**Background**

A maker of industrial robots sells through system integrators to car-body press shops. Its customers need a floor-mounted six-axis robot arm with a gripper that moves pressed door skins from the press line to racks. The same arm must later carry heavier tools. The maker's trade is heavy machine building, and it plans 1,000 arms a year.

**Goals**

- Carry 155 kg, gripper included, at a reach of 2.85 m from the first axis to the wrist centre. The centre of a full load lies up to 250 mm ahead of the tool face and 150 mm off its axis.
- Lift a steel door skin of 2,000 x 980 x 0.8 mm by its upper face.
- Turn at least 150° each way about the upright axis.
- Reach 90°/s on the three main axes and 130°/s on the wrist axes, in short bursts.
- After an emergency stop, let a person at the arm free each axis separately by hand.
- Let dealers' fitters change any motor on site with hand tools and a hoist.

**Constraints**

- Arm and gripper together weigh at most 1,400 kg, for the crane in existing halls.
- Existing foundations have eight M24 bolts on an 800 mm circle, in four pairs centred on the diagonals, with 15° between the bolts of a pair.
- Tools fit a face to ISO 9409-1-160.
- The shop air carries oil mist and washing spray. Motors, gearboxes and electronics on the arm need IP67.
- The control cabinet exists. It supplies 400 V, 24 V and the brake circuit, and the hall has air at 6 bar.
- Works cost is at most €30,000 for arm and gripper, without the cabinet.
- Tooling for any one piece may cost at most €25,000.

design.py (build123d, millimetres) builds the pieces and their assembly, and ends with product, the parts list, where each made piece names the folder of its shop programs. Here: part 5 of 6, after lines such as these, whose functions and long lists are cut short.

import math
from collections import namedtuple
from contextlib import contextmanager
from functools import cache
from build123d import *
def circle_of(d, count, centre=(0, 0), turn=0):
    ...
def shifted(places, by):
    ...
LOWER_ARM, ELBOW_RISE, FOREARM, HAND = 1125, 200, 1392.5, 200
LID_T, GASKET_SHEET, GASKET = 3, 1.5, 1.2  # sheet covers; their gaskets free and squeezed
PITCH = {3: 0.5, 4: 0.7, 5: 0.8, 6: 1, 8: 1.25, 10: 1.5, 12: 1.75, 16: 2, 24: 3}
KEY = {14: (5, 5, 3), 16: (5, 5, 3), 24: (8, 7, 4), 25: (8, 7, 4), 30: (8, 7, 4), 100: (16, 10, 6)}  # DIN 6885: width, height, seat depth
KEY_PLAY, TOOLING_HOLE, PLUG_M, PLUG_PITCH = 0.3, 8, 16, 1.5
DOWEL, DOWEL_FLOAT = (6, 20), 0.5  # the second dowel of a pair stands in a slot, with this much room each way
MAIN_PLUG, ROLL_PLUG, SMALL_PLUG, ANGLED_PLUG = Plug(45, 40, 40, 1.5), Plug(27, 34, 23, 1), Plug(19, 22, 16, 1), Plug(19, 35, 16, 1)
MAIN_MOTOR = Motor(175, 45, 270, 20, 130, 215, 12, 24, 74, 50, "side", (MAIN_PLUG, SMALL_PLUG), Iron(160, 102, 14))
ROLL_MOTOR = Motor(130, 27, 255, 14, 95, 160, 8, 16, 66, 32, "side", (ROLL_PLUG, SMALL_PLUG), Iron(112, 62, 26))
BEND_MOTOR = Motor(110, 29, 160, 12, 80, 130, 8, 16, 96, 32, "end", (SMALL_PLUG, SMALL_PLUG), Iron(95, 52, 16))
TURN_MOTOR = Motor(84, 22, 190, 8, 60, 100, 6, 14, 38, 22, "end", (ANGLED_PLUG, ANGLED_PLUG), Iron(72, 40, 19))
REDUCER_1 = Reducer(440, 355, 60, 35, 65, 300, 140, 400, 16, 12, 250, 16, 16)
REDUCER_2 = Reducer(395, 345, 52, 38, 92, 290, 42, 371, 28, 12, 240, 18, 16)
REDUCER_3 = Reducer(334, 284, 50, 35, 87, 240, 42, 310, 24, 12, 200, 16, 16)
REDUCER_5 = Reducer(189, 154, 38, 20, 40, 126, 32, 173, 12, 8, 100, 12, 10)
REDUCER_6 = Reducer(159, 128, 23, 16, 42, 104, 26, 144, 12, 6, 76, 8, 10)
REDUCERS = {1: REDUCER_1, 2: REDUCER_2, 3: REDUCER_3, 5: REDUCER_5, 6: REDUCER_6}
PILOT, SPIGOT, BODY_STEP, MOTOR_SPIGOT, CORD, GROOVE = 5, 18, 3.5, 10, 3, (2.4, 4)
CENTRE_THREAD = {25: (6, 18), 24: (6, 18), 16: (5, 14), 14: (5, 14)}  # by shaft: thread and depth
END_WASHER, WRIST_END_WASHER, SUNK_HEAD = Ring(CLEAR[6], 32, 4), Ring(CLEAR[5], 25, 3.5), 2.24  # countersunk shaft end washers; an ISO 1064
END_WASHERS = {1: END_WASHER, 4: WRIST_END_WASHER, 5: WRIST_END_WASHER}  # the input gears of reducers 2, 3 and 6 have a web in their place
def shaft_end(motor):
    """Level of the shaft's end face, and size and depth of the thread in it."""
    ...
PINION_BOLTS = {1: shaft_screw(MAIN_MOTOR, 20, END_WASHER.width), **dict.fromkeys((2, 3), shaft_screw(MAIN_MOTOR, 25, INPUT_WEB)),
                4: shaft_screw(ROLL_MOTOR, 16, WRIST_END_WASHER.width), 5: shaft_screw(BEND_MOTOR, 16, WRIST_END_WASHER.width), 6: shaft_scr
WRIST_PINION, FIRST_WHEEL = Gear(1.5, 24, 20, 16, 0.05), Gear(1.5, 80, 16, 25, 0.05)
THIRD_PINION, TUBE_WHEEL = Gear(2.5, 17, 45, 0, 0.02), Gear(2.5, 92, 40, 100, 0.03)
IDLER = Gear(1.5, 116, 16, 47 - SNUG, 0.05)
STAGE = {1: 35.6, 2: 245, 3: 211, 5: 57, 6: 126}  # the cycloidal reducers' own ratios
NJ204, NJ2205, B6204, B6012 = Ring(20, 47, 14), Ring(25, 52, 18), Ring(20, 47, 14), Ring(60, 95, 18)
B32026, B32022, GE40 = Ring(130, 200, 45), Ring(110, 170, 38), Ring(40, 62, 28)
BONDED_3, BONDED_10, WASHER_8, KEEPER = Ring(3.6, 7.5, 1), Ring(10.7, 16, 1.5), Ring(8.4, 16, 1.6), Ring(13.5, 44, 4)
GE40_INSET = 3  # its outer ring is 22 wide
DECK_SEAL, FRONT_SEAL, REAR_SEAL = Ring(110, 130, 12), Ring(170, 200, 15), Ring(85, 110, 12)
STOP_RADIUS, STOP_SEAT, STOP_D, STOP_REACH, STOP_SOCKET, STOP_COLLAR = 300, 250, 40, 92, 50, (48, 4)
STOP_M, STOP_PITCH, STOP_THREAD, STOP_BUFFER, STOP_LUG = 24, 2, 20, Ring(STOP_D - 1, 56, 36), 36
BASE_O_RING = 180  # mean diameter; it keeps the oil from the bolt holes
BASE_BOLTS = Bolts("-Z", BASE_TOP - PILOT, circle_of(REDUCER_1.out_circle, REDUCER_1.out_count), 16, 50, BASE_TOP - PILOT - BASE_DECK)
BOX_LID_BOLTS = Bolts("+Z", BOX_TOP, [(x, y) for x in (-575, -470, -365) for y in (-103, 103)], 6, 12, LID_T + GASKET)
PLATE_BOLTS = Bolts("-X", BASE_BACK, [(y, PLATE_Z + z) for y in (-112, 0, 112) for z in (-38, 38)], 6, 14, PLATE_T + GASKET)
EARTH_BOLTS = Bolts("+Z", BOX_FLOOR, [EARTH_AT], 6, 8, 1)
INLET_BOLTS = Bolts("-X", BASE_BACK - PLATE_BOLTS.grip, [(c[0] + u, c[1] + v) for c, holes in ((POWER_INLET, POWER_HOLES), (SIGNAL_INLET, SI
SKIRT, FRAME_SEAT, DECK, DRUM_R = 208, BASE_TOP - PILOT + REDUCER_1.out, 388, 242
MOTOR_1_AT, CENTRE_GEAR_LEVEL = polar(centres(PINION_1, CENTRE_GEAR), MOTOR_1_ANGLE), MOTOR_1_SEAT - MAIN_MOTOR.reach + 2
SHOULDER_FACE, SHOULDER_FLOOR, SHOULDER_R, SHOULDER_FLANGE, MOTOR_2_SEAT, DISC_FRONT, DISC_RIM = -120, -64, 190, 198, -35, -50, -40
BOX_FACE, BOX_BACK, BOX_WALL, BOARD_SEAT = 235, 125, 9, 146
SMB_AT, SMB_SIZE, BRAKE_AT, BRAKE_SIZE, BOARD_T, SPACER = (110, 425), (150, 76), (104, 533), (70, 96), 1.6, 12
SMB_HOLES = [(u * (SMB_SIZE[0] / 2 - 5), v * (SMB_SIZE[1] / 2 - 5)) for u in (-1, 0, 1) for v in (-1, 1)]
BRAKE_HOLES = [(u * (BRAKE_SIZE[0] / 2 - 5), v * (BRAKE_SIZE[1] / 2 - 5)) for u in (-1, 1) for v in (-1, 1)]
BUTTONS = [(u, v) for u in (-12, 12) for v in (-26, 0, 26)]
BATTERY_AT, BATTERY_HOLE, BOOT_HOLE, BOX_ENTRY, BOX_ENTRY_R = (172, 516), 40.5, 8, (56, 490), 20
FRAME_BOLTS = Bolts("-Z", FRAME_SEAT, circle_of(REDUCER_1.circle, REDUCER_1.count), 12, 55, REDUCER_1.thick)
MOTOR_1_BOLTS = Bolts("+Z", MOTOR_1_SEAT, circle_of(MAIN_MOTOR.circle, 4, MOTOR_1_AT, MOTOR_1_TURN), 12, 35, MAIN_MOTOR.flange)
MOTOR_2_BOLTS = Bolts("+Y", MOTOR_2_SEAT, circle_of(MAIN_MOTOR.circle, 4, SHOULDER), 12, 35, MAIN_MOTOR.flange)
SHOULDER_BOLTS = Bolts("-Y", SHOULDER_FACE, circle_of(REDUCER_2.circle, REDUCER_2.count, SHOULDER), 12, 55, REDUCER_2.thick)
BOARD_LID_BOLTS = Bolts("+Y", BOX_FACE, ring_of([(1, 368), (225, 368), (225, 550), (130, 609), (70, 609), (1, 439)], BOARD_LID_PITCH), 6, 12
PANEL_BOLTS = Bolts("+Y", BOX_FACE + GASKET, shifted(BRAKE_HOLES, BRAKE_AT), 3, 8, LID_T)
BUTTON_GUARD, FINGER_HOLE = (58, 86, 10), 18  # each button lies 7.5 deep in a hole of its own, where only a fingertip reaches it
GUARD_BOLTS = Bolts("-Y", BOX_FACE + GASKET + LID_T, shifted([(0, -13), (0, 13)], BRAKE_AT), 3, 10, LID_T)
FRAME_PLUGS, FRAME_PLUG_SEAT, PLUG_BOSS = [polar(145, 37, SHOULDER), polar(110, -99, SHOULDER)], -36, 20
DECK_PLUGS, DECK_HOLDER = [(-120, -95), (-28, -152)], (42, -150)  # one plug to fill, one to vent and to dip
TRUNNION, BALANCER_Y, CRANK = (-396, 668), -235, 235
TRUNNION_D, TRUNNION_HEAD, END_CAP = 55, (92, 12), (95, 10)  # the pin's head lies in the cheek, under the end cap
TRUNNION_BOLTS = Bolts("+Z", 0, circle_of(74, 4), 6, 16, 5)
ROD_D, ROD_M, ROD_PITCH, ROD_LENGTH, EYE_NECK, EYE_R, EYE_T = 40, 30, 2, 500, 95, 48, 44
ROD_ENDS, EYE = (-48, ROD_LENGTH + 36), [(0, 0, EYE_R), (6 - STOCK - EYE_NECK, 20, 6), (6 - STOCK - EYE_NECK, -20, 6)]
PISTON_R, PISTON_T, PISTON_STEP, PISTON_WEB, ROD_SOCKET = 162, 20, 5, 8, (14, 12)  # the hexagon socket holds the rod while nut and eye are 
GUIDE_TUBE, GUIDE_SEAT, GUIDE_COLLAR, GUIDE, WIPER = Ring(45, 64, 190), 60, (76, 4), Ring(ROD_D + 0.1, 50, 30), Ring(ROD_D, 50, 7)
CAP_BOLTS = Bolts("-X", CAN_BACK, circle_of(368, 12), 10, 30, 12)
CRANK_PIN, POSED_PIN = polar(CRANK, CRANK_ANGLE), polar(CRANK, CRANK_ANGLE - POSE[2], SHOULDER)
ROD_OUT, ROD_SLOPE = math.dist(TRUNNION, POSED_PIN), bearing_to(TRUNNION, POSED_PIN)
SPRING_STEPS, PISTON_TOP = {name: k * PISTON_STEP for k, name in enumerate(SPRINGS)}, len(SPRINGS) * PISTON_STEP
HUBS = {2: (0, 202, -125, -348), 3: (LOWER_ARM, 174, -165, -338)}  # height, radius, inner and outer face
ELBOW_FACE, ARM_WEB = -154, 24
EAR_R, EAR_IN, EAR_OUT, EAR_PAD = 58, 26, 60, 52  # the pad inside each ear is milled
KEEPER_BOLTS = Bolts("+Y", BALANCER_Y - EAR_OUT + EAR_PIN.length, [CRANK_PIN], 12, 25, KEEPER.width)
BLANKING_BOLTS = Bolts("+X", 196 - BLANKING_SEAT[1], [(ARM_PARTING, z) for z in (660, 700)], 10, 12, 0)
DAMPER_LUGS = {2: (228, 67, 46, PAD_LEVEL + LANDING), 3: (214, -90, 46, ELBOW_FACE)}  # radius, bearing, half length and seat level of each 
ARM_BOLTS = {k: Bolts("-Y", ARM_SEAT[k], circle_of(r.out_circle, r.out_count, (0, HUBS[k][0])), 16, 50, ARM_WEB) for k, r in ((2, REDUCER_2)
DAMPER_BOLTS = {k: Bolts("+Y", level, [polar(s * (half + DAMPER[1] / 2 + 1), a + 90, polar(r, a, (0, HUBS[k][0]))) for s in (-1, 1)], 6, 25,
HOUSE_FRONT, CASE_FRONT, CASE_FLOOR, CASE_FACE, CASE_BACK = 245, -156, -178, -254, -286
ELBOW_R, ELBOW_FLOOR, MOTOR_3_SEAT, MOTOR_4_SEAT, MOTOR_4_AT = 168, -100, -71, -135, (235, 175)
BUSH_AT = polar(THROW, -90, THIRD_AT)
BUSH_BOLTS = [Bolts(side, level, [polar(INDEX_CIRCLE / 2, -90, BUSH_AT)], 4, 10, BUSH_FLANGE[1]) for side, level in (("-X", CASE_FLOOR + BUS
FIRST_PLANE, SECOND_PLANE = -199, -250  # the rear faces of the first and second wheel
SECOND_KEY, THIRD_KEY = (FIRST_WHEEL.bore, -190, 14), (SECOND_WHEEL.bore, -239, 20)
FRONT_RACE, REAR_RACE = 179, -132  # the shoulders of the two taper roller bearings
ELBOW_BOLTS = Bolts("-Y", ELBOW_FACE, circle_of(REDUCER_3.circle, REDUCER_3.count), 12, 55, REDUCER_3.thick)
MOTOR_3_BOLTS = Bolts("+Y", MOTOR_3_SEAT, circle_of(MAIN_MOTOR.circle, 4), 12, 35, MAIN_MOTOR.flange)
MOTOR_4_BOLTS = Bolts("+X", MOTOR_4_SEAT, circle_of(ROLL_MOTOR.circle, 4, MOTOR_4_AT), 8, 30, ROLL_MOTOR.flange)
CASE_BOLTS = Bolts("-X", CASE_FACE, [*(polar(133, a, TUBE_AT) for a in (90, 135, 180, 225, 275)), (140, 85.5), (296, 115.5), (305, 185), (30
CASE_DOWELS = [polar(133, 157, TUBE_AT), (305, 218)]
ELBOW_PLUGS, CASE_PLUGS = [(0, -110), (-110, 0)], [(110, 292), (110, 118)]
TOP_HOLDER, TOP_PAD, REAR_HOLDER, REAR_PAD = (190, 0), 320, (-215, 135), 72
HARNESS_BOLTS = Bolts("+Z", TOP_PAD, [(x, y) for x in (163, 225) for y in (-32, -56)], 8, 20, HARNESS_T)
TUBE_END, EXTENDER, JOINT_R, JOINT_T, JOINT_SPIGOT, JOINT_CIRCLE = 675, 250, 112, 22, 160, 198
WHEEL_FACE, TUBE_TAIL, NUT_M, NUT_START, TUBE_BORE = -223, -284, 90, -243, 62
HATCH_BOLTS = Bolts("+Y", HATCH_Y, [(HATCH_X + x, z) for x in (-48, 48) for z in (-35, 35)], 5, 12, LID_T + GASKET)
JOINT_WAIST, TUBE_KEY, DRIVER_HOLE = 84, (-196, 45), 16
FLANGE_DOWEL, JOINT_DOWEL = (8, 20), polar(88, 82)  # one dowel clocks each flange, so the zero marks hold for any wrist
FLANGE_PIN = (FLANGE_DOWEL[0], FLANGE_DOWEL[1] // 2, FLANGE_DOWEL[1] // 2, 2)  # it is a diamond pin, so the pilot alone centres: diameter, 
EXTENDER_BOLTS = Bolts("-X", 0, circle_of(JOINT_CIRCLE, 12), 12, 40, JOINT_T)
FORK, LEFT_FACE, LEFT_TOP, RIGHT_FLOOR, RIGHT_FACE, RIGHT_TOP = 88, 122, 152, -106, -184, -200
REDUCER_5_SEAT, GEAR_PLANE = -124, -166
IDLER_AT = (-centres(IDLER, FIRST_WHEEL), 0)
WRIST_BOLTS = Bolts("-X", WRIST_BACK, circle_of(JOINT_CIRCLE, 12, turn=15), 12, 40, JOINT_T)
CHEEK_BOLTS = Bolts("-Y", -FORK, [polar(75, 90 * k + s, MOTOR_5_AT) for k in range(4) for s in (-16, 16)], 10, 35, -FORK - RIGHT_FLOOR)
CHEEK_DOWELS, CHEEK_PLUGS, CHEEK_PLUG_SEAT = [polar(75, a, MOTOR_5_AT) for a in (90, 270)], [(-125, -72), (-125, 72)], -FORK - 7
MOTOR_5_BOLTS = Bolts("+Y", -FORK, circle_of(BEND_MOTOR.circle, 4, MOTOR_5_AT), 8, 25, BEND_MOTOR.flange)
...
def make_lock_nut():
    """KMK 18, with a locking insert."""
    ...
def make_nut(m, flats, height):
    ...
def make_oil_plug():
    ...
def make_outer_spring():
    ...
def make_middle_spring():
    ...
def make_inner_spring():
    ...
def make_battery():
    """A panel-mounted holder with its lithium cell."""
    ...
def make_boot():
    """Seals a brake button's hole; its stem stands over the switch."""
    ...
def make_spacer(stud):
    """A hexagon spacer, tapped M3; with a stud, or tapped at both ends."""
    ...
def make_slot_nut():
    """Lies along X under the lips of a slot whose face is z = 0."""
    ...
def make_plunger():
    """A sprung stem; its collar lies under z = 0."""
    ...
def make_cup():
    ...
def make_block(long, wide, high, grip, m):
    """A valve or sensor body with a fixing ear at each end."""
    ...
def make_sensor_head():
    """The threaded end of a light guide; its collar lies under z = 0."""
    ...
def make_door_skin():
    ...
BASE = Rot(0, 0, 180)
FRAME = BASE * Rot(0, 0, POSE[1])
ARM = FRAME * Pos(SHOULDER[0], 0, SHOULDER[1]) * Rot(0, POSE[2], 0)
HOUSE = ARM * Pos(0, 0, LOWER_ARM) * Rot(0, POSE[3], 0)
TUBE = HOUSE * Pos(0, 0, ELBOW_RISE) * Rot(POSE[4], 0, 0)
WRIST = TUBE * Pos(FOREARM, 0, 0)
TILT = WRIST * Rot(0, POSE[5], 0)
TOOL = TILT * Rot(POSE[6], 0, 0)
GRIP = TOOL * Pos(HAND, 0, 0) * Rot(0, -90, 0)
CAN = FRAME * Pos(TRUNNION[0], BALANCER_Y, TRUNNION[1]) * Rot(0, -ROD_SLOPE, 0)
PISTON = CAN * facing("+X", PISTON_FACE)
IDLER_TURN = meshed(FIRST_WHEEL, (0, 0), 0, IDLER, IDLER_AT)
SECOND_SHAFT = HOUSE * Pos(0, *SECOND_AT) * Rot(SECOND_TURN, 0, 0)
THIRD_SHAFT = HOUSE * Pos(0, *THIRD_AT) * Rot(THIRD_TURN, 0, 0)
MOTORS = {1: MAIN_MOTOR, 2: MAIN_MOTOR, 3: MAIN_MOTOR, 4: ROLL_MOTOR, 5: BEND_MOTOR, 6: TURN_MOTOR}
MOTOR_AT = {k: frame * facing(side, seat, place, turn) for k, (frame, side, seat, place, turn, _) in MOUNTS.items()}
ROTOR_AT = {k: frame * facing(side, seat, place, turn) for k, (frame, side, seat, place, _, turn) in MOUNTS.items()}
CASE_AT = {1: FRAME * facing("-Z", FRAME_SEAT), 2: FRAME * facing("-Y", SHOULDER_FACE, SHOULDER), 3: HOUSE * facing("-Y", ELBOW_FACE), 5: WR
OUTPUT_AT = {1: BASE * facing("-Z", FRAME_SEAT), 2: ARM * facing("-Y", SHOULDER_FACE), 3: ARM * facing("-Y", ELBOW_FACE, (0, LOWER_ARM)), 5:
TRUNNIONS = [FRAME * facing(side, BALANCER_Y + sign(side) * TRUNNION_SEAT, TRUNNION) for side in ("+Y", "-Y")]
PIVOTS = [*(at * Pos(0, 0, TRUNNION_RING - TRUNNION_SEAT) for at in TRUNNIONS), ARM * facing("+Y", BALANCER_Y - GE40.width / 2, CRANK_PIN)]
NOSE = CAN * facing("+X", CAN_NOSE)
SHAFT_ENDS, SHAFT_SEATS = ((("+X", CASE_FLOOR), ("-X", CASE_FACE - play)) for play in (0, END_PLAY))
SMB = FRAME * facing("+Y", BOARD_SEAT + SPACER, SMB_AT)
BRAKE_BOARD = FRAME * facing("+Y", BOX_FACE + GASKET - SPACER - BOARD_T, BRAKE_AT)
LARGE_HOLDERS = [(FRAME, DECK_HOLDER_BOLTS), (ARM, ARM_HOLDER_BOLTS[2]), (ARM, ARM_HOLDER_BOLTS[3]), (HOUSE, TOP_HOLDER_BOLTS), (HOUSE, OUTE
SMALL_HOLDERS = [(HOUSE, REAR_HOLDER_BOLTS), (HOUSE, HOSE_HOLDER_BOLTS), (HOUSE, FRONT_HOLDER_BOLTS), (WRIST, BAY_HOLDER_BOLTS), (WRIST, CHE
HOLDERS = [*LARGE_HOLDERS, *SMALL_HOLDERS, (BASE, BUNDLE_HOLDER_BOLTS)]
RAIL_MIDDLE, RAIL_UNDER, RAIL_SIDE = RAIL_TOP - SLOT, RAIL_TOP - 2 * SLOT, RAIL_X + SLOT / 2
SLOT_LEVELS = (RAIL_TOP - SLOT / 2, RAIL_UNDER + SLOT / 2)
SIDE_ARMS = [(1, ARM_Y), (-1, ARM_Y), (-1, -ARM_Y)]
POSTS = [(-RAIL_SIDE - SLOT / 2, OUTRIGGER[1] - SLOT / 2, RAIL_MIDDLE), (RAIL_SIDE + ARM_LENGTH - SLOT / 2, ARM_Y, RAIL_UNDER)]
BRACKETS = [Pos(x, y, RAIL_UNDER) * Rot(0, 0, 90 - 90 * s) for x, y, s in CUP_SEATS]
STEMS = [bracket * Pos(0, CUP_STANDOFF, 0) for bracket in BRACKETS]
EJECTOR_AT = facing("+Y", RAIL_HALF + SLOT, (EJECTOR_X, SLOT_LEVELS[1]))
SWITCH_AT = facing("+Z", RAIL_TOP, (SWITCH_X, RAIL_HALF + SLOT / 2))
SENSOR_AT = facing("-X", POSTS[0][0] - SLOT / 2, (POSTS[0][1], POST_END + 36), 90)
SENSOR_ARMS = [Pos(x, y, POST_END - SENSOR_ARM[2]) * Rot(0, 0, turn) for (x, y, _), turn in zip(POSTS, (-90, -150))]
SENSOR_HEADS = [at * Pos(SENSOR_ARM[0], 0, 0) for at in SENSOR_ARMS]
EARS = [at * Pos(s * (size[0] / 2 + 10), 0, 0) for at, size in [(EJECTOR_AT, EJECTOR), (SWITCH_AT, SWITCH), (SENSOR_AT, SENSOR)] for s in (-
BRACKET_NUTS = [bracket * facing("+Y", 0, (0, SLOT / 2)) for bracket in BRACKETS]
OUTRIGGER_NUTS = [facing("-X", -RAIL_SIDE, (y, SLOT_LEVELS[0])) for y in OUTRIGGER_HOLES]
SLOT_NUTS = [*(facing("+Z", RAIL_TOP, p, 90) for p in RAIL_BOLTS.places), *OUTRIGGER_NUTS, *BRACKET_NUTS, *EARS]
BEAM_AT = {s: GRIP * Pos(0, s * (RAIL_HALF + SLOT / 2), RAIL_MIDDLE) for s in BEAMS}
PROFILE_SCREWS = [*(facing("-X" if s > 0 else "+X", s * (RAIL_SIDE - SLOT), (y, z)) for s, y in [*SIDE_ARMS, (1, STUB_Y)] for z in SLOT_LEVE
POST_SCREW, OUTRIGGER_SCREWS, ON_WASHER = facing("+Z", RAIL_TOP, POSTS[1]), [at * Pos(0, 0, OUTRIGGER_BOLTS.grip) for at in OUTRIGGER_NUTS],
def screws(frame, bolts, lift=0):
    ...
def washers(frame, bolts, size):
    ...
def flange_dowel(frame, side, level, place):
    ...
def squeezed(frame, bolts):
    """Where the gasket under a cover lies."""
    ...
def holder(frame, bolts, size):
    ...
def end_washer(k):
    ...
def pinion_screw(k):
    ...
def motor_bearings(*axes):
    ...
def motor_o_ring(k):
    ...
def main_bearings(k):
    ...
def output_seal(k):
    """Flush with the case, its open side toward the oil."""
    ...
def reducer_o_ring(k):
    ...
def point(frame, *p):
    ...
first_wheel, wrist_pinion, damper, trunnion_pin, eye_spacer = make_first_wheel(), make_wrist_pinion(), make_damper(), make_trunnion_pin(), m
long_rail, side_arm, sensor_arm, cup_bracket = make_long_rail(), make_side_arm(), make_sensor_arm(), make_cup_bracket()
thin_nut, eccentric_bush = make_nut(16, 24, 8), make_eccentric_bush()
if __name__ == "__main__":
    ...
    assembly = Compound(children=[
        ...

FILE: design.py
        *[BRAKE_BOARD * Pos(*p, BOARD_T) * make_spacer(0) for p in BRAKE_HOLES],  # Tapped spacer
        *[SMB * Pos(*p, BOARD_T) * make_screw(3, 8) for p in SMB_HOLES],  # Board screw
        *[BRAKE_BOARD * facing("-Z", 0, p) * make_screw(3, 8) for p in BRAKE_HOLES],  # Board screw
        *washers(FRAME, PANEL_BOLTS, BONDED_3),  # Small sealing washer
        *screws(FRAME, PANEL_BOLTS, BONDED_3.width),  # Board screw
        *[FRAME * facing("+Y", under_heads(BOARD_LID_BOLTS), p) * make_boot() for p in shifted(BUTTONS, BRAKE_AT)],  # Button boot
        FRAME * facing("-Y", GUARD_BOLTS.level + BUTTON_GUARD[2]) * make_button_guard(),  # Button guard-1
        *washers(FRAME, GUARD_BOLTS, BONDED_3),  # Small sealing washer
        *screws(FRAME, GUARD_BOLTS, BONDED_3.width),  # Guard screw

        FRAME * facing("+Y", under_heads(BOARD_LID_BOLTS), BATTERY_AT) * make_battery(),  # Backup battery-1
        FRAME * facing("-Y", BOX_FACE + GASKET, BATTERY_AT) * make_nut(40, 48, 6),  # Battery nut-1
        *[FRAME * facing("+Z", DECK - 2, p) * make_oil_plug() for p in DECK_PLUGS],  # Oil plug
        *[FRAME * facing("+Y", FRAME_PLUG_SEAT, p) * make_oil_plug() for p in FRAME_PLUGS],  # Oil plug
        *[HOUSE * facing("+Y", -86, p) * make_oil_plug() for p in ELBOW_PLUGS],  # Oil plug
        *[HOUSE * facing("-X", CASE_BACK + 2, p) * make_oil_plug() for p in CASE_PLUGS],  # Oil plug
        *[WRIST * facing("+Y", CHEEK_PLUG_SEAT, p) * make_oil_plug() for p in CHEEK_PLUGS],  # Oil plug

        CAN * make_balancer_housing(),  # Balancer housing-1
        CAN * make_balancer_cap(),  # Balancer cap-1
        *screws(CAN, CAP_BOLTS),  # Balancer screw
        NOSE * make_guide_tube(),  # Guide tube-1
        *[NOSE * Pos(0, 0, z) * make_bush(GUIDE) for z in (GUIDE_COLLAR[1] - WIPER.width - GUIDE.width, -GUIDE_TUBE.width)],  # Guide bush
        NOSE * Pos(0, 0, GUIDE_COLLAR[1] - WIPER.width) * make_lip_seal(WIPER),  # Rod wiper-1
        PISTON * make_piston(),  # Piston-1
        PISTON * make_piston_rod(),  # Piston rod-1
        PISTON * facing("-Z", -PISTON_T) * make_nut(ROD_M, 46, 24),  # Piston nut-1
        PISTON * make_outer_spring(),  # Outer spring-1
        PISTON * Pos(0, 0, SPRING_STEPS["middle"]) * make_middle_spring(),  # Middle spring-1
        PISTON * Pos(0, 0, SPRING_STEPS["inner"]) * make_inner_spring(),  # Inner spring-1
        CAN * facing("-Y", 0, (ROD_OUT, 0)) * make_rod_eye(),  # Rod eye-1
        *[at * trunnion_pin for at in TRUNNIONS],  # Trunnion pin
        *[screw for at in TRUNNIONS for screw in screws(at, TRUNNION_BOLTS)],  # Trunnion screw
        *[at * Pos(0, 0, TRUNNION_HEAD[1]) * make_end_cap() for at in TRUNNIONS],  # Bearing cap
        *[at * make_inner_ring(GE40) for at in PIVOTS],  # Pivot bearing inner
        *[at * make_outer_ring(GE40, GE40_INSET) for at in PIVOTS],  # Pivot bearing outer

        ARM * make_lower_arm(),  # Lower arm-1
        ARM * facing("-Y", BALANCER_Y - EAR_OUT, CRANK_PIN) * make_crank_pin(),  # Crank pin-1
        ARM * facing("+Y", KEEPER_BOLTS.level, CRANK_PIN) * make_washer(KEEPER),  # Keeper washer-1
        *screws(ARM, KEEPER_BOLTS),  # Keeper screw
        *[ARM * facing(side, BALANCER_Y + sign(side) * GE40.width / 2, CRANK_PIN) * eye_spacer for side in ("+Y", "-Y")],  # Eye spacer
        *screws(ARM, BLANKING_BOLTS),  # Blanking screw
        *screws(ARM, ARM_BOLTS[2]),  # Lower hub screw
        *screws(ARM, ARM_BOLTS[3]),  # Upper hub screw
        *[ARM * facing("+Y", b.level, p, DAMPER_LUGS[k][1]) * damper for k, b in DAMPER_BOLTS.items() for p in b.places],  # Damper
        *[ARM * facing("+Y", b.level, p) * make_damper_sleeve() for b in DAMPER_BOLTS.values() for p in b.places],  # Damper sleeve
        *[s for b in DAMPER_BOLTS.values() for s in screws(ARM, b)],  # Damper screw

        HOUSE * make_arm_housing(),  # Arm housing-1
        *screws(HOUSE, ELBOW_BOLTS),  # Elbow screw
        HOUSE * Pos(0, 0, TOP_PAD) * make_harness_bracket(),  # Harness bracket-1
        *screws(HOUSE, HARNESS_BOLTS),  # Harness bracket screw
        HOUSE * make_case_o_ring(),  # Gear cover O ring-1
        HOUSE * make_gear_cover(),  # Gear cover-1
        *screws(HOUSE, CASE_BOLTS),  # Gear cover screw
        *[HOUSE * facing("+X", CASE_FACE - 8, p) * make_dowel(*DOWEL) for p in CASE_DOWELS],  # Dowel
        SECOND_SHAFT * make_second_shaft(),  # Second pinion shaft-1
        SECOND_SHAFT * make_key(*SECOND_KEY),  # First wheel key-1
        SECOND_SHAFT * facing("+X", FIRST_PLANE) * first_wheel,  # First wheel-1
        THIRD_SHAFT * make_third_shaft(),  # Third pinion shaft-1
        THIRD_SHAFT * make_key(*THIRD_KEY),  # Second wheel key-1
        THIRD_SHAFT * facing("+X", SECOND_PLANE) * make_second_wheel(),  # Second wheel-1
        *[SECOND_SHAFT * facing(*end) * make_inner_ring(NJ204) for end in SHAFT_ENDS],  # Second shaft bearing inner
        *[SECOND_SHAFT * facing(*end) * make_outer_ring(NJ204) for end in SHAFT_SEATS],  # Second shaft bearing outer
        *[THIRD_SHAFT * facing(*end) * make_inner_ring(NJ2205) for end in SHAFT_ENDS],  # Third shaft bearing inner
        *[THIRD_SHAFT * facing(*end) * make_outer_ring(NJ2205) for end in SHAFT_SEATS],  # Third shaft bearing outer
        *[HOUSE * facing(side, level, BUSH_AT, 90) * eccentric_bush for side, (_, level) in zip(("-X", "+X"), SHAFT_SEATS)],  # Eccentric bush
        *[screw for bolts in BUSH_BOLTS for screw in screws(HOUSE, bolts)],  # Bush screw

        TUBE * make_forearm_tube(),  # Forearm tube-1
        TUBE * facing("+X", FRONT_RACE) * make_inner_ring(B32026),  # Front taper bearing inner-1
        TUBE * facing("+X", FRONT_RACE) * make_outer_ring(B32026),  # Front taper bearing outer-1
        TUBE * facing("-X", REAR_RACE) * make_inner_ring(B32022),  # Rear taper bearing inner-1
        TUBE * facing("-X", REAR_RACE) * make_outer_ring(B32022),  # Rear taper bearing outer-1
        TUBE * facing("+X", REAR_RACE) * make_preload_ring(),  # Preload ring-1
        TUBE * facing("-X", TUBE_TAIL) * make_tail_bush(),  # Tail bush-1
        TUBE * facing("-X", HOUSE_FRONT) * make_lip_seal(FRONT_SEAL),  # Front seal-1
        TUBE * facing("+X", CASE_FACE - 22) * make_lip_seal(REAR_SEAL),  # Rear seal-1
        TUBE * make_key(TUBE_WHEEL.bore, *TUBE_KEY),  # Tube wheel key-1
        TUBE * facing("+X", WHEEL_FACE) * make_tube_wheel(),  # Tube wheel-1
        TUBE * facing("-X", WHEEL_FACE) * make_lock_nut(),  # Lock nut-1
        squeezed(TUBE, HATCH_BOLTS) * make_hatch_gasket(),  # Hatch gasket-1
        TUBE * facing("-Y", under_heads(HATCH_BOLTS)) * make_tube_hatch(),  # Tube hatch-1
        *screws(TUBE, HATCH_BOLTS),  # Hatch screw
        TUBE * Pos(TUBE_END, 0, 0) * make_arm_extender(),  # Arm extender-1
        *[flange_dowel(TUBE, side, x, JOINT_DOWEL) for side, x in (("-X", TUBE_END), ("+X", TUBE_END + EXTENDER))],  # Flange dowel
        *screws(TUBE * Pos(TUBE_END, 0, 0), EXTENDER_BOLTS),  # Extender screw

        WRIST * make_wrist_housing(),  # Wrist housing-1
        *screws(WRIST, WRIST_BOLTS),  # Wrist screw
        WRIST * facing("-Y", GLAND_SEAT, GLAND_AT) * make_gland(),  # Hose gland-1
        squeezed(WRIST, LEFT_BOLTS) * make_wrist_cover_gasket(),  # Wrist cover gasket-1
        WRIST * make_wrist_cover(),  # Wrist cover-1
        *screws(WRIST, LEFT_BOLTS),  # Wrist cover screw
        WRIST * make_gear_cheek(),  # Gear cheek-1
        *washers(WRIST, CHEEK_BOLTS, BONDED_10),  # Sealing washer
        *screws(WRIST, CHEEK_BOLTS, BONDED_10.width),  # Cheek screw
        *[WRIST * facing("+Y", -FORK - 8, p) * make_dowel(*DOWEL) for p in CHEEK_DOWELS],  # Dowel
        squeezed(WRIST, RIGHT_BOLTS) * make_cheek_cover_gasket(),  # Cheek cover gasket-1
        WRIST * make_cheek_cover(),  # Cheek cover-1
        *screws(WRIST, RIGHT_BOLTS),  # Cheek cover screw
        *[ROTOR_AT[k] * Pos(0, 0, -MOTORS[k].reach) * wrist_pinion for k in (4, 5)],  # Wrist pinion
        WRIST * facing("+Y", GEAR_PLANE - IDLER.width, IDLER_AT, IDLER_TURN) * make_idler(),  # Idler-1
        WRIST * facing("-Y", GEAR_PLANE - IDLER.width, IDLER_AT) * make_idler_pin(),  # Idler pin-1
        WRIST * facing("+Y", GEAR_PLANE - IDLER.width, IDLER_AT) * make_inner_ring(B6204),  # Idler bearing inner-1
        WRIST * facing("+Y", GEAR_PLANE - IDLER.width, IDLER_AT) * make_outer_ring(B6204),  # Idler bearing outer-1
        WRIST * facing("-Y", GEAR_PLANE - IDLER.width, IDLER_AT) * make_circlip(),  # Idler circlip-1
        WRIST * facing("-Y", GEAR_PLANE) * first_wheel,  # First wheel-2
        WRIST * facing("+Y", FORK + 1) * make_support_inner(),  # Support bearing inner-1
        WRIST * facing("+Y", FORK + 1) * make_support_outer(),  # Support bearing outer-1
        *screws(WRIST, REDUCER_5_BOLTS),  # Reducer 5 screw
        TILT * make_tilt_housing(),  # Tilt housing-1
        TILT * facing("-Y", TILT_HUB) * make_face_o_ring(TILT_O_RING),  # Tilt O ring-1
        TILT * facing("+Y", FORK + 19, turn=-90) * make_tilt_grommet(),  # Tilt grommet-1
        *screws(TILT, TILT_BOLTS),  # Tilt screw
        squeezed(TILT, TILT_CAP_BOLTS) * make_motor_cap_gasket(),  # Motor cap gasket-1
        TILT * make_motor_cap(),  # Motor cap-1
        *screws(TILT, TILT_CAP_BOLTS),  # Motor cap screw
        *screws(TILT, REDUCER_6_BOLTS),  # Reducer 6 screw
        TOOL * make_tool_flange(),  # Tool flange-1
        *screws(TOOL, FLANGE_BOLTS),  # Flange screw

        *[MOTOR_AT[k] * make_motor_case(MAIN_MOTOR) for k in (1, 2, 3)],  # Main motor case
        *[MOTOR_AT[k] * make_stator(MAIN_MOTOR) for k in (1, 2, 3)],  # Main motor stator
        *[ROTOR_AT[k] * make_rotor(MAIN_MOTOR) for k in (1, 2, 3)],  # Main motor rotor
        *[MOTOR_AT[k] * make_brake(MAIN_MOTOR) for k in (1, 2, 3)],  # Main motor brake
        *[MOTOR_AT[k] * make_resolver(MAIN_MOTOR) for k in (1, 2, 3)],  # Main motor resolver
        *[motor_o_ring(k) for k in (1, 2, 3)],  # Main motor O ring
        *motor_bearings(1, 2, 3),  # Main motor bearing
        *screws(FRAME, MOTOR_1_BOLTS),  # Motor 1 screw
        *screws(FRAME, MOTOR_2_BOLTS),  # Motor 2 screw
        *screws(HOUSE, MOTOR_3_BOLTS),  # Motor 3 screw
        MOTOR_AT[4] * make_motor_case(ROLL_MOTOR),  # Motor 4 case-1
        MOTOR_AT[4] * make_stator(ROLL_MOTOR),  # Motor 4 stator-1
        ROTOR_AT[4] * make_rotor(ROLL_MOTOR),  # Motor 4 rotor-1
        MOTOR_AT[4] * make_brake(ROLL_MOTOR),  # Motor 4 brake-1
        MOTOR_AT[4] * make_resolver(ROLL_MOTOR),  # Motor 4 resolver-1
        motor_o_ring(4),  # Motor 4 O ring-1
        *motor_bearings(4),  # Motor 4 bearing
        *screws(HOUSE, MOTOR_4_BOLTS),  # Motor 4 screw
        MOTOR_AT[5] * make_motor_case(BEND_MOTOR),  # Motor 5 case-1
        MOTOR_AT[5] * make_stator(BEND_MOTOR),  # Motor 5 stator-1
        ROTOR_AT[5] * make_rotor(BEND_MOTOR),  # Motor 5 rotor-1
        MOTOR_AT[5] * make_brake(BEND_MOTOR),  # Motor 5 brake-1
        MOTOR_AT[5] * make_resolver(BEND_MOTOR),  # Motor 5 resolver-1
        motor_o_ring(5),  # Motor 5 O ring-1
        *motor_bearings(5),  # Motor 5 bearing
        *screws(WRIST, MOTOR_5_BOLTS),  # Motor 5 screw
        MOTOR_AT[6] * make_motor_case(TURN_MOTOR),  # Motor 6 case-1
        MOTOR_AT[6] * make_stator(TURN_MOTOR),  # Motor 6 stator-1
        ROTOR_AT[6] * make_rotor(TURN_MOTOR),  # Motor 6 rotor-1
        MOTOR_AT[6] * make_brake(TURN_MOTOR),  # Motor 6 brake-1
        MOTOR_AT[6] * make_resolver(TURN_MOTOR),  # Motor 6 resolver-1
        motor_o_ring(6),  # Motor 6 O ring-1
        *motor_bearings(6),  # Motor 6 bearing
        *screws(TILT, MOTOR_6_BOLTS),  # Motor 6 screw
        *[MOTOR_AT[k] * sockets(MAIN_MOTOR)[0] * make_plug(MAIN_PLUG) for k in (1, 2, 3)],  # Power plug
        MOTOR_AT[4] * sockets(ROLL_MOTOR)[0] * make_plug(ROLL_PLUG),  # Motor 4 power plug-1
        MOTOR_AT[5] * sockets(BEND_MOTOR)[0] * make_plug(SMALL_PLUG),  # Wrist power plug-1
        *[MOTOR_AT[6] * socket * make_plug(ANGLED_PLUG) for socket in sockets(TURN_MOTOR)],  # Angled plug
        *[MOTOR_AT[k] * sockets(MOTORS[k])[1] * make_plug(SMALL_PLUG) for k in range(1, 6)],  # Resolver plug
        end_washer(1),  # End washer-1
        WRIST * facing("-Y", WHEEL_5_FACE) * make_end_washer(END_WASHER, WHEEL_5_BOLTS.m),  # End washer-2
        *[end_washer(k) for k in (4, 5)],  # Wrist end washer
        pinion_screw(1),  # End screw with thread lock-1
        WRIST * facing("-Y", under_heads(WHEEL_5_BOLTS)) * make_countersunk_screw(WHEEL_5_BOLTS.m, WHEEL_5_BOLTS.length),  # End screw with thread lock-2
        *[pinion_screw(k) for k in (2, 3)],  # Input gear screw with thread lock
        *[pinion_screw(k) for k in (4, 5)],  # Wrist end screw with thread lock
        pinion_screw(6),  # Input gear 6 screw with thread lock-1

        CASE_AT[1] * make_reducer_case(REDUCER_1),  # Reducer 1 case-1
        OUTPUT_AT[1] * make_reducer_output(REDUCER_1),  # Reducer 1 output-1
        FRAME * Pos(0, 0, CENTRE_GEAR_LEVEL) * make_centre_gear(),  # Reducer 1 input-1
        *main_bearings(1),  # Reducer 1 bearing
        output_seal(1),  # Reducer 1 seal-1
        reducer_o_ring(1),  # Reducer 1 O ring-1
        CASE_AT[2] * make_reducer_case(REDUCER_2),  # Reducer 2 case-1
        OUTPUT_AT[2] * make_reducer_output(REDUCER_2),  # Reducer 2 output-1
        ROTOR_AT[2] * make_input_gear(MAIN_MOTOR, MOTOR_2_SEAT - SHOULDER_FACE, PINION_BOLTS[2]),  # Reducer 2 input-1
        *main_bearings(2),  # Reducer 2 bearing
        output_seal(2),  # Reducer 2 seal-1
        reducer_o_ring(2),  # Reducer 2 O ring-1
        CASE_AT[3] * make_reducer_case(REDUCER_3),  # Reducer 3 case-1
        OUTPUT_AT[3] * make_reducer_output(REDUCER_3),  # Reducer 3 output-1
        ROTOR_AT[3] * make_input_gear(MAIN_MOTOR, MOTOR_3_SEAT - ELBOW_FACE, PINION_BOLTS[3]),  # Reducer 3 input-1
        *main_bearings(3),  # Reducer 3 bearing
        output_seal(3),  # Reducer 3 seal-1
        reducer_o_ring(3),  # Reducer 3 O ring-1
        CASE_AT[5] * make_reducer_case(REDUCER_5),  # Reducer 5 case-1
        OUTPUT_AT[5] * make_reducer_output(REDUCER_5),  # Reducer 5 output-1
        CASE_AT[5] * make_input_shaft(),  # Reducer 5 input-1
        *main_bearings(5),  # Reducer 5 bearing
        output_seal(5),  # Reducer 5 seal-1
        reducer_o_ring(5),  # Reducer 5 O ring-1
        CASE_AT[6] * make_reducer_case(REDUCER_6),  # Reducer 6 case-1
        OUTPUT_AT[6] * make_reducer_output(REDUCER_6),  # Reducer 6 output-1
        ROTOR_AT[6] * make_input_gear(TURN_MOTOR, TILT_FRONT - MOTOR_6_SEAT, PINION_BOLTS[6]),  # Reducer 6 input-1
        *main_bearings(6),  # Reducer 6 bearing
        output_seal(6),  # Reducer 6 seal-1
        reducer_o_ring(6),  # Reducer 6 O ring-1

        *[holder(frame, b, LARGE_HOLDER) for frame, b in LARGE_HOLDERS],  # Harness holder
        *[holder(frame, b, SMALL_HOLDER) for frame, b in SMALL_HOLDERS],  # Hose holder
        holder(BASE, BUNDLE_HOLDER_BOLTS, BUNDLE_HOLDER),  # Bundle holder-1
        *[s for frame, b in HOLDERS for s in screws(frame, b)],  # Holder screw

        TOOL * Pos(HAND, 0, 0) * make_gripper_adapter(),  # Gripper adapter-1
        TOOL * facing("+X", HAND, TOOL_DOWEL) * make_diamond_pin(),  # Tool dowel-1
        *screws(TOOL, TOOL_BOLTS),  # Tool screw
        GRIP * Pos(0, 0, RAIL_TOP) * make_gripper_plate(),  # Gripper plate-1
        flange_dowel(GRIP, "-Z", -ADAPTER, GRIP_DOWEL),  # Flange dowel-3
        *screws(GRIP, GRIP_BOLTS),  # Adapter screw
        *screws(GRIP, RAIL_BOLTS),  # Rail screw
        *[GRIP * Pos(x, 0, RAIL_MIDDLE) * Rot(0, 0, 90) * long_rail for x in (-RAIL_X, RAIL_X)],  # Long rail
        BEAM_AT[1] * make_long_beam(),  # Long beam-1
        BEAM_AT[-1] * make_short_beam(),  # Short beam-1
        *[screw for s in BEAMS for screw in screws(BEAM_AT[s], BEAM_BOLTS[s])],  # Beam screw
        *[GRIP * Pos(s * RAIL_SIDE, y, RAIL_MIDDLE) * Rot(0, 0, 90 - 90 * s) * side_arm for s, y in SIDE_ARMS],  # Side arm
        GRIP * Pos(RAIL_SIDE, STUB_Y, RAIL_MIDDLE) * make_stub_arm(),  # Stub arm-1
        GRIP * Pos(-RAIL_SIDE - SLOT / 2, 0, SLOT_LEVELS[0]) * Rot(0, 0, 90) * make_outrigger(),  # Outrigger-1
        GRIP * Pos(*POSTS[0]) * Rot(0, 90, 0) * make_sensor_post(),  # Sensor post-1
        GRIP * Pos(*POSTS[1]) * Rot(0, 90, 0) * make_short_post(),  # Short post-1
        *[GRIP * at * Pos(0, 0, SENSOR_ARM[2] / 2) * sensor_arm for at in SENSOR_ARMS],  # Sensor arm
        *[GRIP * at * facing("-Z", 0) * make_screw(8, 16) for at in SENSOR_ARMS],  # Sensor arm screw
        *[GRIP * at * make_sensor_head() for at in SENSOR_HEADS],  # Sensor head
        *[GRIP * at * Pos(0, 0, SENSOR_ARM[2]) * make_nut(8, 13, 4) for at in SENSOR_HEADS],  # Head nut

        *[GRIP * at * make_washer(WASHER_8) for at in [*PROFILE_SCREWS, POST_SCREW, *OUTRIGGER_SCREWS]],  # Profile washer
        *[GRIP * at * ON_WASHER * make_screw(8, 60) for at in PROFILE_SCREWS],  # Profile screw
        GRIP * POST_SCREW * ON_WASHER * make_screw(8, 100),  # Post screw-1
        *[GRIP * at * make_slot_nut() for at in SLOT_NUTS],  # Slot nut
        *[GRIP * at * ON_WASHER * make_screw(8, OUTRIGGER_BOLTS.length) for at in OUTRIGGER_SCREWS],  # Outrigger screw
        *[GRIP * at * cup_bracket for at in BRACKETS],  # Cup bracket
        *[GRIP * at * Pos(0, 0, BRACKET[2]) * make_screw(8, 16) for at in BRACKET_NUTS],  # Bracket screw
        *[GRIP * at * make_plunger() for at in STEMS],  # Cup stem
        *[GRIP * at * Pos(0, 0, BRACKET[2]) * thin_nut for at in STEMS],  # Stem nut
        *[GRIP * at * make_cup() for at in STEMS],  # Suction cup
        GRIP * EJECTOR_AT * make_block(*EJECTOR),  # Ejector-1
        GRIP * SWITCH_AT * make_block(*SWITCH),  # Vacuum switch-1
        GRIP * SENSOR_AT * make_block(*SENSOR),  # Sheet sensor-1
        *[GRIP * at * Pos(0, 0, SENSOR[3]) * make_screw(8, 20) for at in EARS],  # Ear screw
        GRIP * Pos(0, BLOCK_Y, BLOCK_BOLTS.level) * make_block(*DISTRIBUTOR),  # Vacuum distributor-1
        GRIP * Pos(0, -BLOCK_Y, BLOCK_BOLTS.level) * make_block(*DISTRIBUTOR),  # Signal box-1
        *screws(GRIP, BLOCK_BOLTS),  # Distributor screw
        GRIP * Pos(0, 0, SKIN_LEVEL) * make_door_skin(),  # Door skin-1
    ])

    # ---- Pieces
    WHITE, STEEL, ALU, BLACK = "#eef1f4 paint", "steel", "aluminium", "black plastic"
    IRON, CAST_ALU, GEAR_STEEL, PROFILE = "ductile iron", "aluminium A356", "case-hardening steel 16MnCr5", "aluminium 6063-T6"
    pieces = {}

    def made(material, finish, *names, **more):
        pieces.update({name: {"folder": name.lower().replace(" ", "_"), "material": material, "finish": finish, **more} for name in names})

    def bought(name, what, grams, finish=STEEL, material="steel", **more):
        pieces[name] = {"bought": what, "grams": grams, "finish": finish, "material": material, **more}

    def thread(male, m, a, b, pitch=0):
        return {"male": male, "d": m, "pitch": pitch or PITCH[m], "from": a, "to": b}

    made(IRON, WHITE, "Base", "Frame", "Lower arm", "Balancer housing", "Balancer cap", "Arm housing", "Gear cover", "Forearm tube", "Arm extender", "Wrist housing", "Gear cheek", "Tilt housing", "Rod eye")
    made(CAST_ALU, WHITE, "Wrist cover", "Cheek cover", "Motor cap")
    made(CAST_ALU, ALU, "Gripper adapter")
    made(GEAR_STEEL, STEEL, "Axis 1 pinion", "Wrist pinion", "First wheel", "Second wheel", "Tube wheel", "Idler", "Second pinion shaft", "Third pinion shaft")
    made("alloy steel 42CrMo4", STEEL, "Trunnion pin", "Crank pin", "Idler pin", "Piston rod", "Tool flange", "Stop pin")
    made("steel C45", STEEL, "Eye spacer", "Eccentric bush", "Preload ring")
    made(IRON, "cast iron", "Piston")
    made("structural steel S355", STEEL, "Guard tube", "Guide tube")
    made("mild steel S235", WHITE, "Base cover", "Connector plate", "Board cover")
    made("mild steel S235", "#3a4a5c paint", "Tube hatch")
    made("spring steel", "blackened steel", "Outer spring", "Middle spring", "Inner spring")
    made("rubber NBR", "light grey rubber", "Damper")
    made("rubber NBR", "black rubber", *(f"{name.capitalize()} gasket" for name in GASKETS))
    made("FR4", "green plastic", "Measurement board", "Brake release board")
    made(PROFILE, ALU, "Long rail", "Long beam", "Short beam", "Side arm", "Stub arm", "Outrigger", "Sensor post", "Short post", "Sensor arm", "Cup bracket")
    made("aluminium 6061-T6", ALU, "Gripper plate")
    made("aluminium 6061-T6", WHITE, "Button guard", "Harness bracket")
    pieces["Forearm tube"]["threads"] = [thread(True, NUT_M, (NUT_START, 0, 0), (WHEEL_FACE - 3, 0, 0), 2)]
    pieces["Piston rod"]["threads"] = [thread(True, ROD_M, (0, 0, a), (0, 0, b), ROD_PITCH) for a, b in zip(ROD_ENDS, (4 - PISTON_T, ROD_LENGTH + 4))]
    pieces["Rod eye"]["threads"] = [thread(False, ROD_M, (-EYE_NECK, 0, 0), (40 - EYE_NECK, 0, 0), ROD_PITCH)]
    pieces["Stop pin"]["threads"] = [thread(True, STOP_M, (0, 0, STOP_SOCKET + STOP_THREAD), (0, 0, STOP_SOCKET + 2 * STOP_PITCH), STOP_PITCH)]
    pieces["Frame"]["threads"] = [thread(False, STOP_M, (STOP_RADIUS, 0, STOP_SEAT + STOP_SOCKET), (STOP_RADIUS, 0, STOP_SEAT + STOP_SOCKET + STOP_THREAD + 2), STOP_PITCH)]

    # Power and torque are continuous; an axis reaches its top speed only in short bursts, within its motor's peak curve.
    MOTOR_NAMES = {"Main motor": (MAIN_MOTOR, "6 kW 30 Nm (peaks 60 Nm, 15 kW, 4500 rpm)", 27000), "Motor 4": (ROLL_MOTOR, "3.2 kW 15 Nm (peaks 30 Nm, 6 kW, 4500 rpm)", 13000),
                   "Motor 5": (BEND_MOTOR, "2 kW 6.5 Nm (peaks 16 Nm, 5 kW, 5000 rpm)", 7000), "Motor 6": (TURN_MOTOR, "1.2 kW 4 Nm (peaks 10 Nm, 3 kW, 5000 rpm)", 4500)}
    for name, (motor, rating, grams) in MOTOR_NAMES.items():
        what = f"AC servo motor 400 V {rating} with resolver and 24 V brake"
        end, m, depth = shaft_end(motor)
        bought(f"{name} case", what, 0.29 * grams, WHITE, "aluminium", threads=[thread(False, plug.m, at.position, point(at, 0, 0, -6), plug.pitch) for at, plug in zip(sockets(motor), motor.plugs)])
        bought(f"{name} stator", what, 0.38 * grams, "copper")
        bought(f"{name} rotor", what, 0.2 * grams, threads=[thread(False, m, (0, 0, end), (0, 0, end + depth))])
        bought(f"{name} brake", what, 0.1 * grams, "blackened steel")
        bought(f"{name} resolver", what, 160, "copper")
        bought(f"{name} bearing", what, 120)
        bought(f"{name} O ring", what, 3, "black rubber", "rubber FKM")
    # Gearboxes 1 to 5 each have two plugs, to fill and to vent or drain; gearbox 1 drains through the hose in the base. Reducer 6 is packed with grease
    REDUCER_KG = {1: 95, 2: 102, 3: 57, 5: 13.9, 6: 6.3}
    for k, reducer in REDUCERS.items():
        what, grams = f"cycloidal reducer {reducer.flange} mm, {STAGE[k]}:1, with main bearings", 1000 * REDUCER_KG[k]
        holes = [thread(False, reducer.out_m, (*p, reducer.out), (*p, reducer.out - 2 * reducer.out_m)) for p in circle_of(reducer.out_circle, reducer.out_count) if k != 5]
        bought(f"Reducer {k} case", what, 0.36 * grams, WHITE if k in HUBS else "blackened steel")
        bought(f"Reducer {k} output", what, (0.5 if k == 1 else 0.58) * grams, threads=holes)
        bought(f"Reducer {k} input", what, {1: 0.1 * grams, 2: 570, 3: 570, 5: 380, 6: 90}[k])
        bought(f"Reducer {k} bearing", what, 0.02 * grams)
        bought(f"Reducer {k} seal", what, 40, "black rubber", "rubber FKM")
        bought(f"Reducer {k} O ring", what, 8, "black rubber", "rubber FKM")
    end, (m, depth) = WHEEL_5_BOLTS.level - REDUCER_5_SEAT, CENTRE_THREAD[FIRST_WHEEL.bore]
    pieces["Reducer 5 input"]["threads"] = [thread(False, m, (0, 0, end), (0, 0, end + depth))]
    for name, what, grams in (("Second shaft bearing", "cylindrical roller bearing NJ 204 E", 110), ("Third shaft bearing", "cylindrical roller bearing NJ 2205 E", 170),
                              ("Idler bearing", "BEARING 6204", 110), ("Support bearing", "ball bearing 6012-2RS", 420),
                              ("Front taper bearing", "taper roller bearing 32026 X", 4950), ("Rear taper bearing", "taper roller bearing 32022 X", 3050),
                              ("Pivot bearing", "sealed maintenance-free spherical plain bearing GE 40 UK-2RS", 320)):
        bought(f"{name} inner", what, 0.4 * grams)
        bought(f"{name} outer", what, 0.6 * grams)
    for name, ring in (("Deck seal", DECK_SEAL), ("Front seal", FRONT_SEAL), ("Rear seal", REAR_SEAL)):
        bought(name, "rotary lip seal DIN 3760 {}x{}x{}".format(*ring), 0.7 * ring.outside, "black rubber", "rubber FKM")
    for name, (d, _, length) in (("First wheel key", SECOND_KEY), ("Second wheel key", THIRD_KEY), ("Tube wheel key", (TUBE_WHEEL.bore, *TUBE_KEY))):
        bought(name, f"parallel key DIN 6885 A {KEY[d][0]}x{KEY[d][1]}x{length}", round(0.007 * KEY[d][0] * KEY[d][1] * length))
    for name, what, m, pitch, height, grams in (("Lock nut", "lock nut KMK 18 M90x2 with locking insert", NUT_M, 2, 18, 620), ("Piston nut", "hexagon nut DIN 934 M30x2", ROD_M, ROD_PITCH, 24, 220), ("Air inlet nut", "thin nut M16x1.5", 16, 1.5, 8, 18),
                                                ("Stem nut", "thin nut M16x1.5", 16, 1.5, 8, 18), ("Battery nut", "panel nut M40x1.5", 40, 1.5, 6, 30), ("Head nut", "thin nut M8x1", 8, 1, 4, 3)):
        bought(name, what, grams, threads=[thread(False, m, (0, 0, 0), (0, 0, height), pitch)])

    def coupling(plug):
        return [thread(True, plug.m, (0, 0, 0), (0, 0, -5), plug.pitch)]

    bought("Power plug", "keyed power plug M40, 8 poles, 630 V 70 A", 260, WHITE, "zinc", threads=coupling(MAIN_PLUG))
    bought("Motor 4 power plug", "keyed power plug M23, 8 poles, 630 V 30 A", 90, WHITE, "zinc", threads=coupling(ROLL_PLUG))
    bought("Wrist power plug", "keyed power plug, 8 poles, 630 V 16 A", 35, STEEL, "zinc", threads=coupling(SMALL_PLUG))
    bought("Angled plug", "side-entry plug, 8 poles, 630 V 16 A, keyed for power or signal", 45, STEEL, "zinc", threads=coupling(ANGLED_PLUG))
    bought("Resolver plug", "keyed signal plug, 8 poles", 30, WHITE, "zinc", threads=coupling(SMALL_PLUG))
    port = [thread(True, PLUG_M, (0, 0, 0), (0, 0, -12), PLUG_PITCH)]
    bought("Oil plug", "oil plug DIN 908 M16x1.5 with seal", 25, "blackened steel", threads=port)
    bought("Drain nipple", "hose nipple M16x1.5, taper thread", 30, "brass", "brass", threads=port)
    bought("Drain cock", "capped oil drain cock M16x1.5 with hose tail", 70, "brass", "brass", threads=port)
    bought("Power inlet", "modular heavy-duty panel connector, size 24 B, 500 V, 9 x 70 A, 36 x 16 A and earth", 320, "grey paint", "aluminium")
    bought("Signal inlet", "round panel connector, 19 poles, 60 V 5 A", 45, STEEL, "zinc")
    bought("Air inlet", "bulkhead air coupling M16x1.5", 40, "brass", "brass", threads=[thread(True, 16, (0, 0, 0), (0, 0, -16), 1.5)])
    bought("Backup battery", "panel battery holder with fused 3.6 V primary cell", 130, "dark grey plastic", "PA6", threads=[thread(True, 40, (0, 0, 0), (0, 0, -14), 1.5)])
    bought("Button boot", "push button sealing boot", 1, "light grey rubber", "silicone")
    bought("Cable grommet", "slit cable entry seal, 8 x 6.5, for a 40 hole", 18, "black rubber", "rubber NBR")
    bought("Base O ring", f"O-ring {BASE_O_RING - CORD}x{CORD}", 7, "black rubber", "rubber FKM")
    bought("Tilt O ring", f"O-ring {TILT_O_RING - CORD}x{CORD}", 5, "black rubber", "rubber FKM")
    bought("Gear cover O ring", f"O-ring 365x{CORD}", 15, "black rubber", "rubber FKM")
    bought("Tilt grommet", "slit cable entry seal, 8 and 6.5, for a 48 hole", 20, "black rubber", "rubber NBR")
    bought("Tail bush", "flanged cable protection bush for a 62 hole", 22, BLACK, "PA6")
    bought("Hose gland", "conduit gland M32x1.5", 20, BLACK, "PA6", threads=[thread(True, GLAND_M, (0, 0, 0), (0, 0, -10), 1.5)])
    bought("Guide bush", "self-lubricating bronze bush 40x50x30 with graphite plugs", 170, "bronze", "bronze")
    bought("Rod wiper", "rod wiper {}x{}x{}".format(*WIPER), 8, "black rubber", "rubber NBR")
    bought("Stop buffer", "polyurethane buffer sleeve 39x56x36, 95 Shore A", 52, "black rubber", "TPU")
    bought("Idler circlip", "circlip DIN 472 47x1.75", 7, "blackened steel", "spring steel", flexible=True)
    bought("Keeper washer", "washer ISO 7094, 12", 43)
    bought("End washer", "countersunk shaft end washer {}x{}x{}".format(*END_WASHER), 23)
    bought("Wrist end washer", "countersunk shaft end washer {}x{}x{}".format(*WRIST_END_WASHER), 12)
    bought("Sealing washer", "bonded steel washer {}x{}x{}".format(*BONDED_10), 1.2)
    bought("Small sealing washer", "bonded steel washer {}x{}x{}".format(*BONDED_3), 0.25)
    bought("Damper sleeve", "flanged compression limiter M6 x 15", 4)
    bought("Earth lug", "serrated ring terminal M6, 6 mm2", 4, "copper", "copper")
    bought("Stud spacer", "hexagon spacer M3x12 with stud", 2, "brass", "brass", threads=[thread(True, 3, (0, 0, 0), (0, 0, -6)), thread(False, 3, (0, 0, SPACER), (0, 0, 4))])
    bought("Tapped spacer", "hexagon spacer M3x12", 2, "brass", "brass", threads=[thread(False, 3, (0, 0, SPACER), (0, 0, 0))])
    bought("Harness holder", "hinged conduit holder 42", 45, BLACK, "PA6")
    bought("Hose holder", "hinged conduit holder 22", 20, "white plastic", "PA6")
    bought("Bundle holder", "hinged cable clamp 70", 110, BLACK, "PA6")
    bought("Bearing cap", "rubber-covered end cap {}x{}".format(*END_CAP), 60, WHITE, "rubber NBR")
    bought("Slot nut", "slot 8 nut M8", 10, threads=[thread(False, 8, (0, 0, -2), (0, 0, -10))])
    bought("Cup stem", "spring plunger for suction cups M16x1.5, 25 stroke", 110, threads=[thread(True, 16, (0, 0, 0), (0, 0, 26), 1.5), thread(True, 10, (0, 0, -CUP_TOP), (0, 0, -CUP_TOP - 8))])
    bought("Suction cup", "flat suction cup 80 with M10 insert", 50, "black rubber", "rubber NBR", threads=[thread(False, 10, (0, 0, -CUP_TOP), (0, 0, -CUP_TOP - 12))])
    bought("Ejector", "vacuum ejector with non-return valve and two solenoid valves 24 V 2 W, for suction and for blow-off", 480, "grey paint", "aluminium")
    bought("Vacuum switch", "vacuum switch 24 V", 60, "#1d4f86 plastic", "PA6")
    bought("Sheet sensor", "two-channel fibre-optic sensor 24 V", 40, BLACK, "PA6")
    bought("Sensor head", "reflex light guide with M8x1 end, range 100", 12, threads=[thread(True, 8, (0, 0, 0), (0, 0, SENSOR_HEAD), 1)])
    bought("Vacuum distributor", "distributor block with ten push-in fittings", 260, ALU, "aluminium")
    bought("Signal box", "sensor junction box, 4 ports, 24 V", 150, BLACK, "PA6")
    pieces.update({"Profile washer": {"bought": "ISO7089 M8"}, "Dowel": {"bought": "ISO2338 {}x{}".format(*DOWEL)}})
    bought("Flange dowel", "hardened and ground diamond dowel pin {}, shank p6 x {}, head f7 x {}, lands {}".format(*FLANGE_PIN), 7)
    bought("Tool dowel", "hardened and ground diamond dowel pin {}, shank r6 x {}, head f7 x {}".format(*DIAMOND_PIN), 18)
    bought("Door skin", "embossed steel door skin 2000 x 980 x 0.8", 12300, "#70757a paint", prop=True)

    BOLTED = {"Base screw": BASE_BOLTS, "Earth screw": EARTH_BOLTS, "Base cover screw": BOX_LID_BOLTS, "Connector plate screw": PLATE_BOLTS, "Inlet screw": INLET_BOLTS, "Frame screw": FRAME_BOLTS, "Shoulder screw": SHOULDER_BOLTS,
              "Board cover screw": BOARD_LID_BOLTS, "Balancer screw": CAP_BOLTS, "Lower hub screw": ARM_BOLTS[2], "Upper hub screw": ARM_BOLTS[3], "Elbow screw": ELBOW_BOLTS, "Gear cover screw": CASE_BOLTS,
              "Hatch screw": HATCH_BOLTS, "Extender screw": EXTENDER_BOLTS, "Wrist screw": WRIST_BOLTS, "Wrist cover screw": LEFT_BOLTS, "Cheek screw": CHEEK_BOLTS, "Cheek cover screw": RIGHT_BOLTS,
              "Reducer 5 screw": REDUCER_5_BOLTS, "Tilt screw": TILT_BOLTS, "Motor cap screw": TILT_CAP_BOLTS, "Reducer 6 screw": REDUCER_6_BOLTS, "Flange screw": FLANGE_BOLTS,
              "Motor 1 screw": MOTOR_1_BOLTS, "Motor 2 screw": MOTOR_2_BOLTS, "Motor 3 screw": MOTOR_3_BOLTS, "Motor 4 screw": MOTOR_4_BOLTS, "Motor 5 screw": MOTOR_5_BOLTS, "Motor 6 screw": MOTOR_6_BOLTS,
              "Tool screw": TOOL_BOLTS, "Adapter screw": GRIP_BOLTS, "Rail screw": RAIL_BOLTS, "Distributor screw": BLOCK_BOLTS, "Beam screw": BEAM_BOLTS[1], "Damper screw": DAMPER_BOLTS[2], "Holder screw": DECK_HOLDER_BOLTS,
              "Trunnion screw": TRUNNION_BOLTS, "Keeper screw": KEEPER_BOLTS, "Blanking screw": BLANKING_BOLTS, "Guard screw": GUARD_BOLTS, "Harness bracket screw": HARNESS_BOLTS, "Bush screw": BUSH_BOLTS[0]}
    OTHER_SCREWS = {"Board screw": (3, 8), "Profile screw": (8, 60), "Post screw": (8, 100), "Outrigger screw": (8, OUTRIGGER_BOLTS.length), "Bracket screw": (8, 16), "Ear screw": (8, 20), "Sensor arm screw": (8, 16)}
    PAINTED = ("Extender screw", "Wrist screw", "Balancer screw", "Gear cover screw", "Motor 1 screw", "Motor 2 screw", "Motor 3 screw", "Motor 4 screw", "Shoulder screw", "Elbow screw", "Board cover screw")
    for name, (m, length) in {**{name: (b.m, b.length) for name, b in BOLTED.items()}, **OTHER_SCREWS}.items():
        pieces[name] = {"bought": f"ISO4762 M{m}x{length}", "finish": WHITE if name in PAINTED else STEEL}
    pieces["Blanking screw"]["finish"] = "blackened steel"
    PINION_SCREWS = {"End screw with thread lock": [1], "Input gear screw with thread lock": [2, 3], "Wrist end screw with thread lock": [4, 5], "Input gear 6 screw with thread lock": [6]}
    for name, (k, *_) in PINION_SCREWS.items():
        pieces[name] = {"bought": f"{'ISO10642' if k in END_WASHERS else 'ISO4762'} M{PINION_BOLTS[k].m}x{PINION_BOLTS[k].length}", "finish": STEEL}

    # ---- Bodies
    def one(*names):
        return [f"{name}-1" for name in names]

    def many(name, count=0, first=1):
        return [f"{name}-{first + k}" for k in range(count or len(BOLTED[name].places))]

    def every(*names):
        return [copy for name in names for copy in many(name)]

    def of_motor(k, part):
        return f"Main motor {part}-{k}" if k < 4 else f"Motor {k} {part}-1"

    def stator(k):
        return [of_motor(k, part) for part in ("case", "stator", "brake", "resolver", "O ring")] + (many("Main motor bearing", 2, 2 * k - 1) if k < 4 else many(f"Motor {k} bearing", 2))

    def plugs(k):
        return many("Angled plug", 2) if k == 6 else [{4: "Motor 4 power plug-1", 5: "Wrist power plug-1"}.get(k, f"Power plug-{k}"), f"Resolver plug-{k}"]

    def drive(k):
        return stator(k) + plugs(k) + many(f"Motor {k} screw")

    def casing(k):
        return one(f"Reducer {k} case", f"Reducer {k} seal", f"Reducer {k} O ring") + many(f"Reducer {k} bearing", 2)

    def rings(name, k=1):
        return [f"{name} inner-{k}", f"{name} outer-{k}"]

    GRIPPER_PIECES = {"Long rail": 2, "Beam screw": 8, "Side arm": len(SIDE_ARMS), "Profile screw": len(PROFILE_SCREWS), "Slot nut": len(SLOT_NUTS), "Outrigger screw": len(OUTRIGGER_NUTS),
                      "Ear screw": len(EARS), "Profile washer": len(PROFILE_SCREWS) + 3, **dict.fromkeys(("Cup bracket", "Bracket screw", "Cup stem", "Stem nut", "Suction cup"), len(STEMS)),
                      **dict.fromkeys(("Sensor arm", "Sensor arm screw", "Sensor head", "Head nut"), len(POSTS))}
    ON_REDUCER_5 = ["First wheel-2", "End washer-2", "End screw with thread lock-2"]
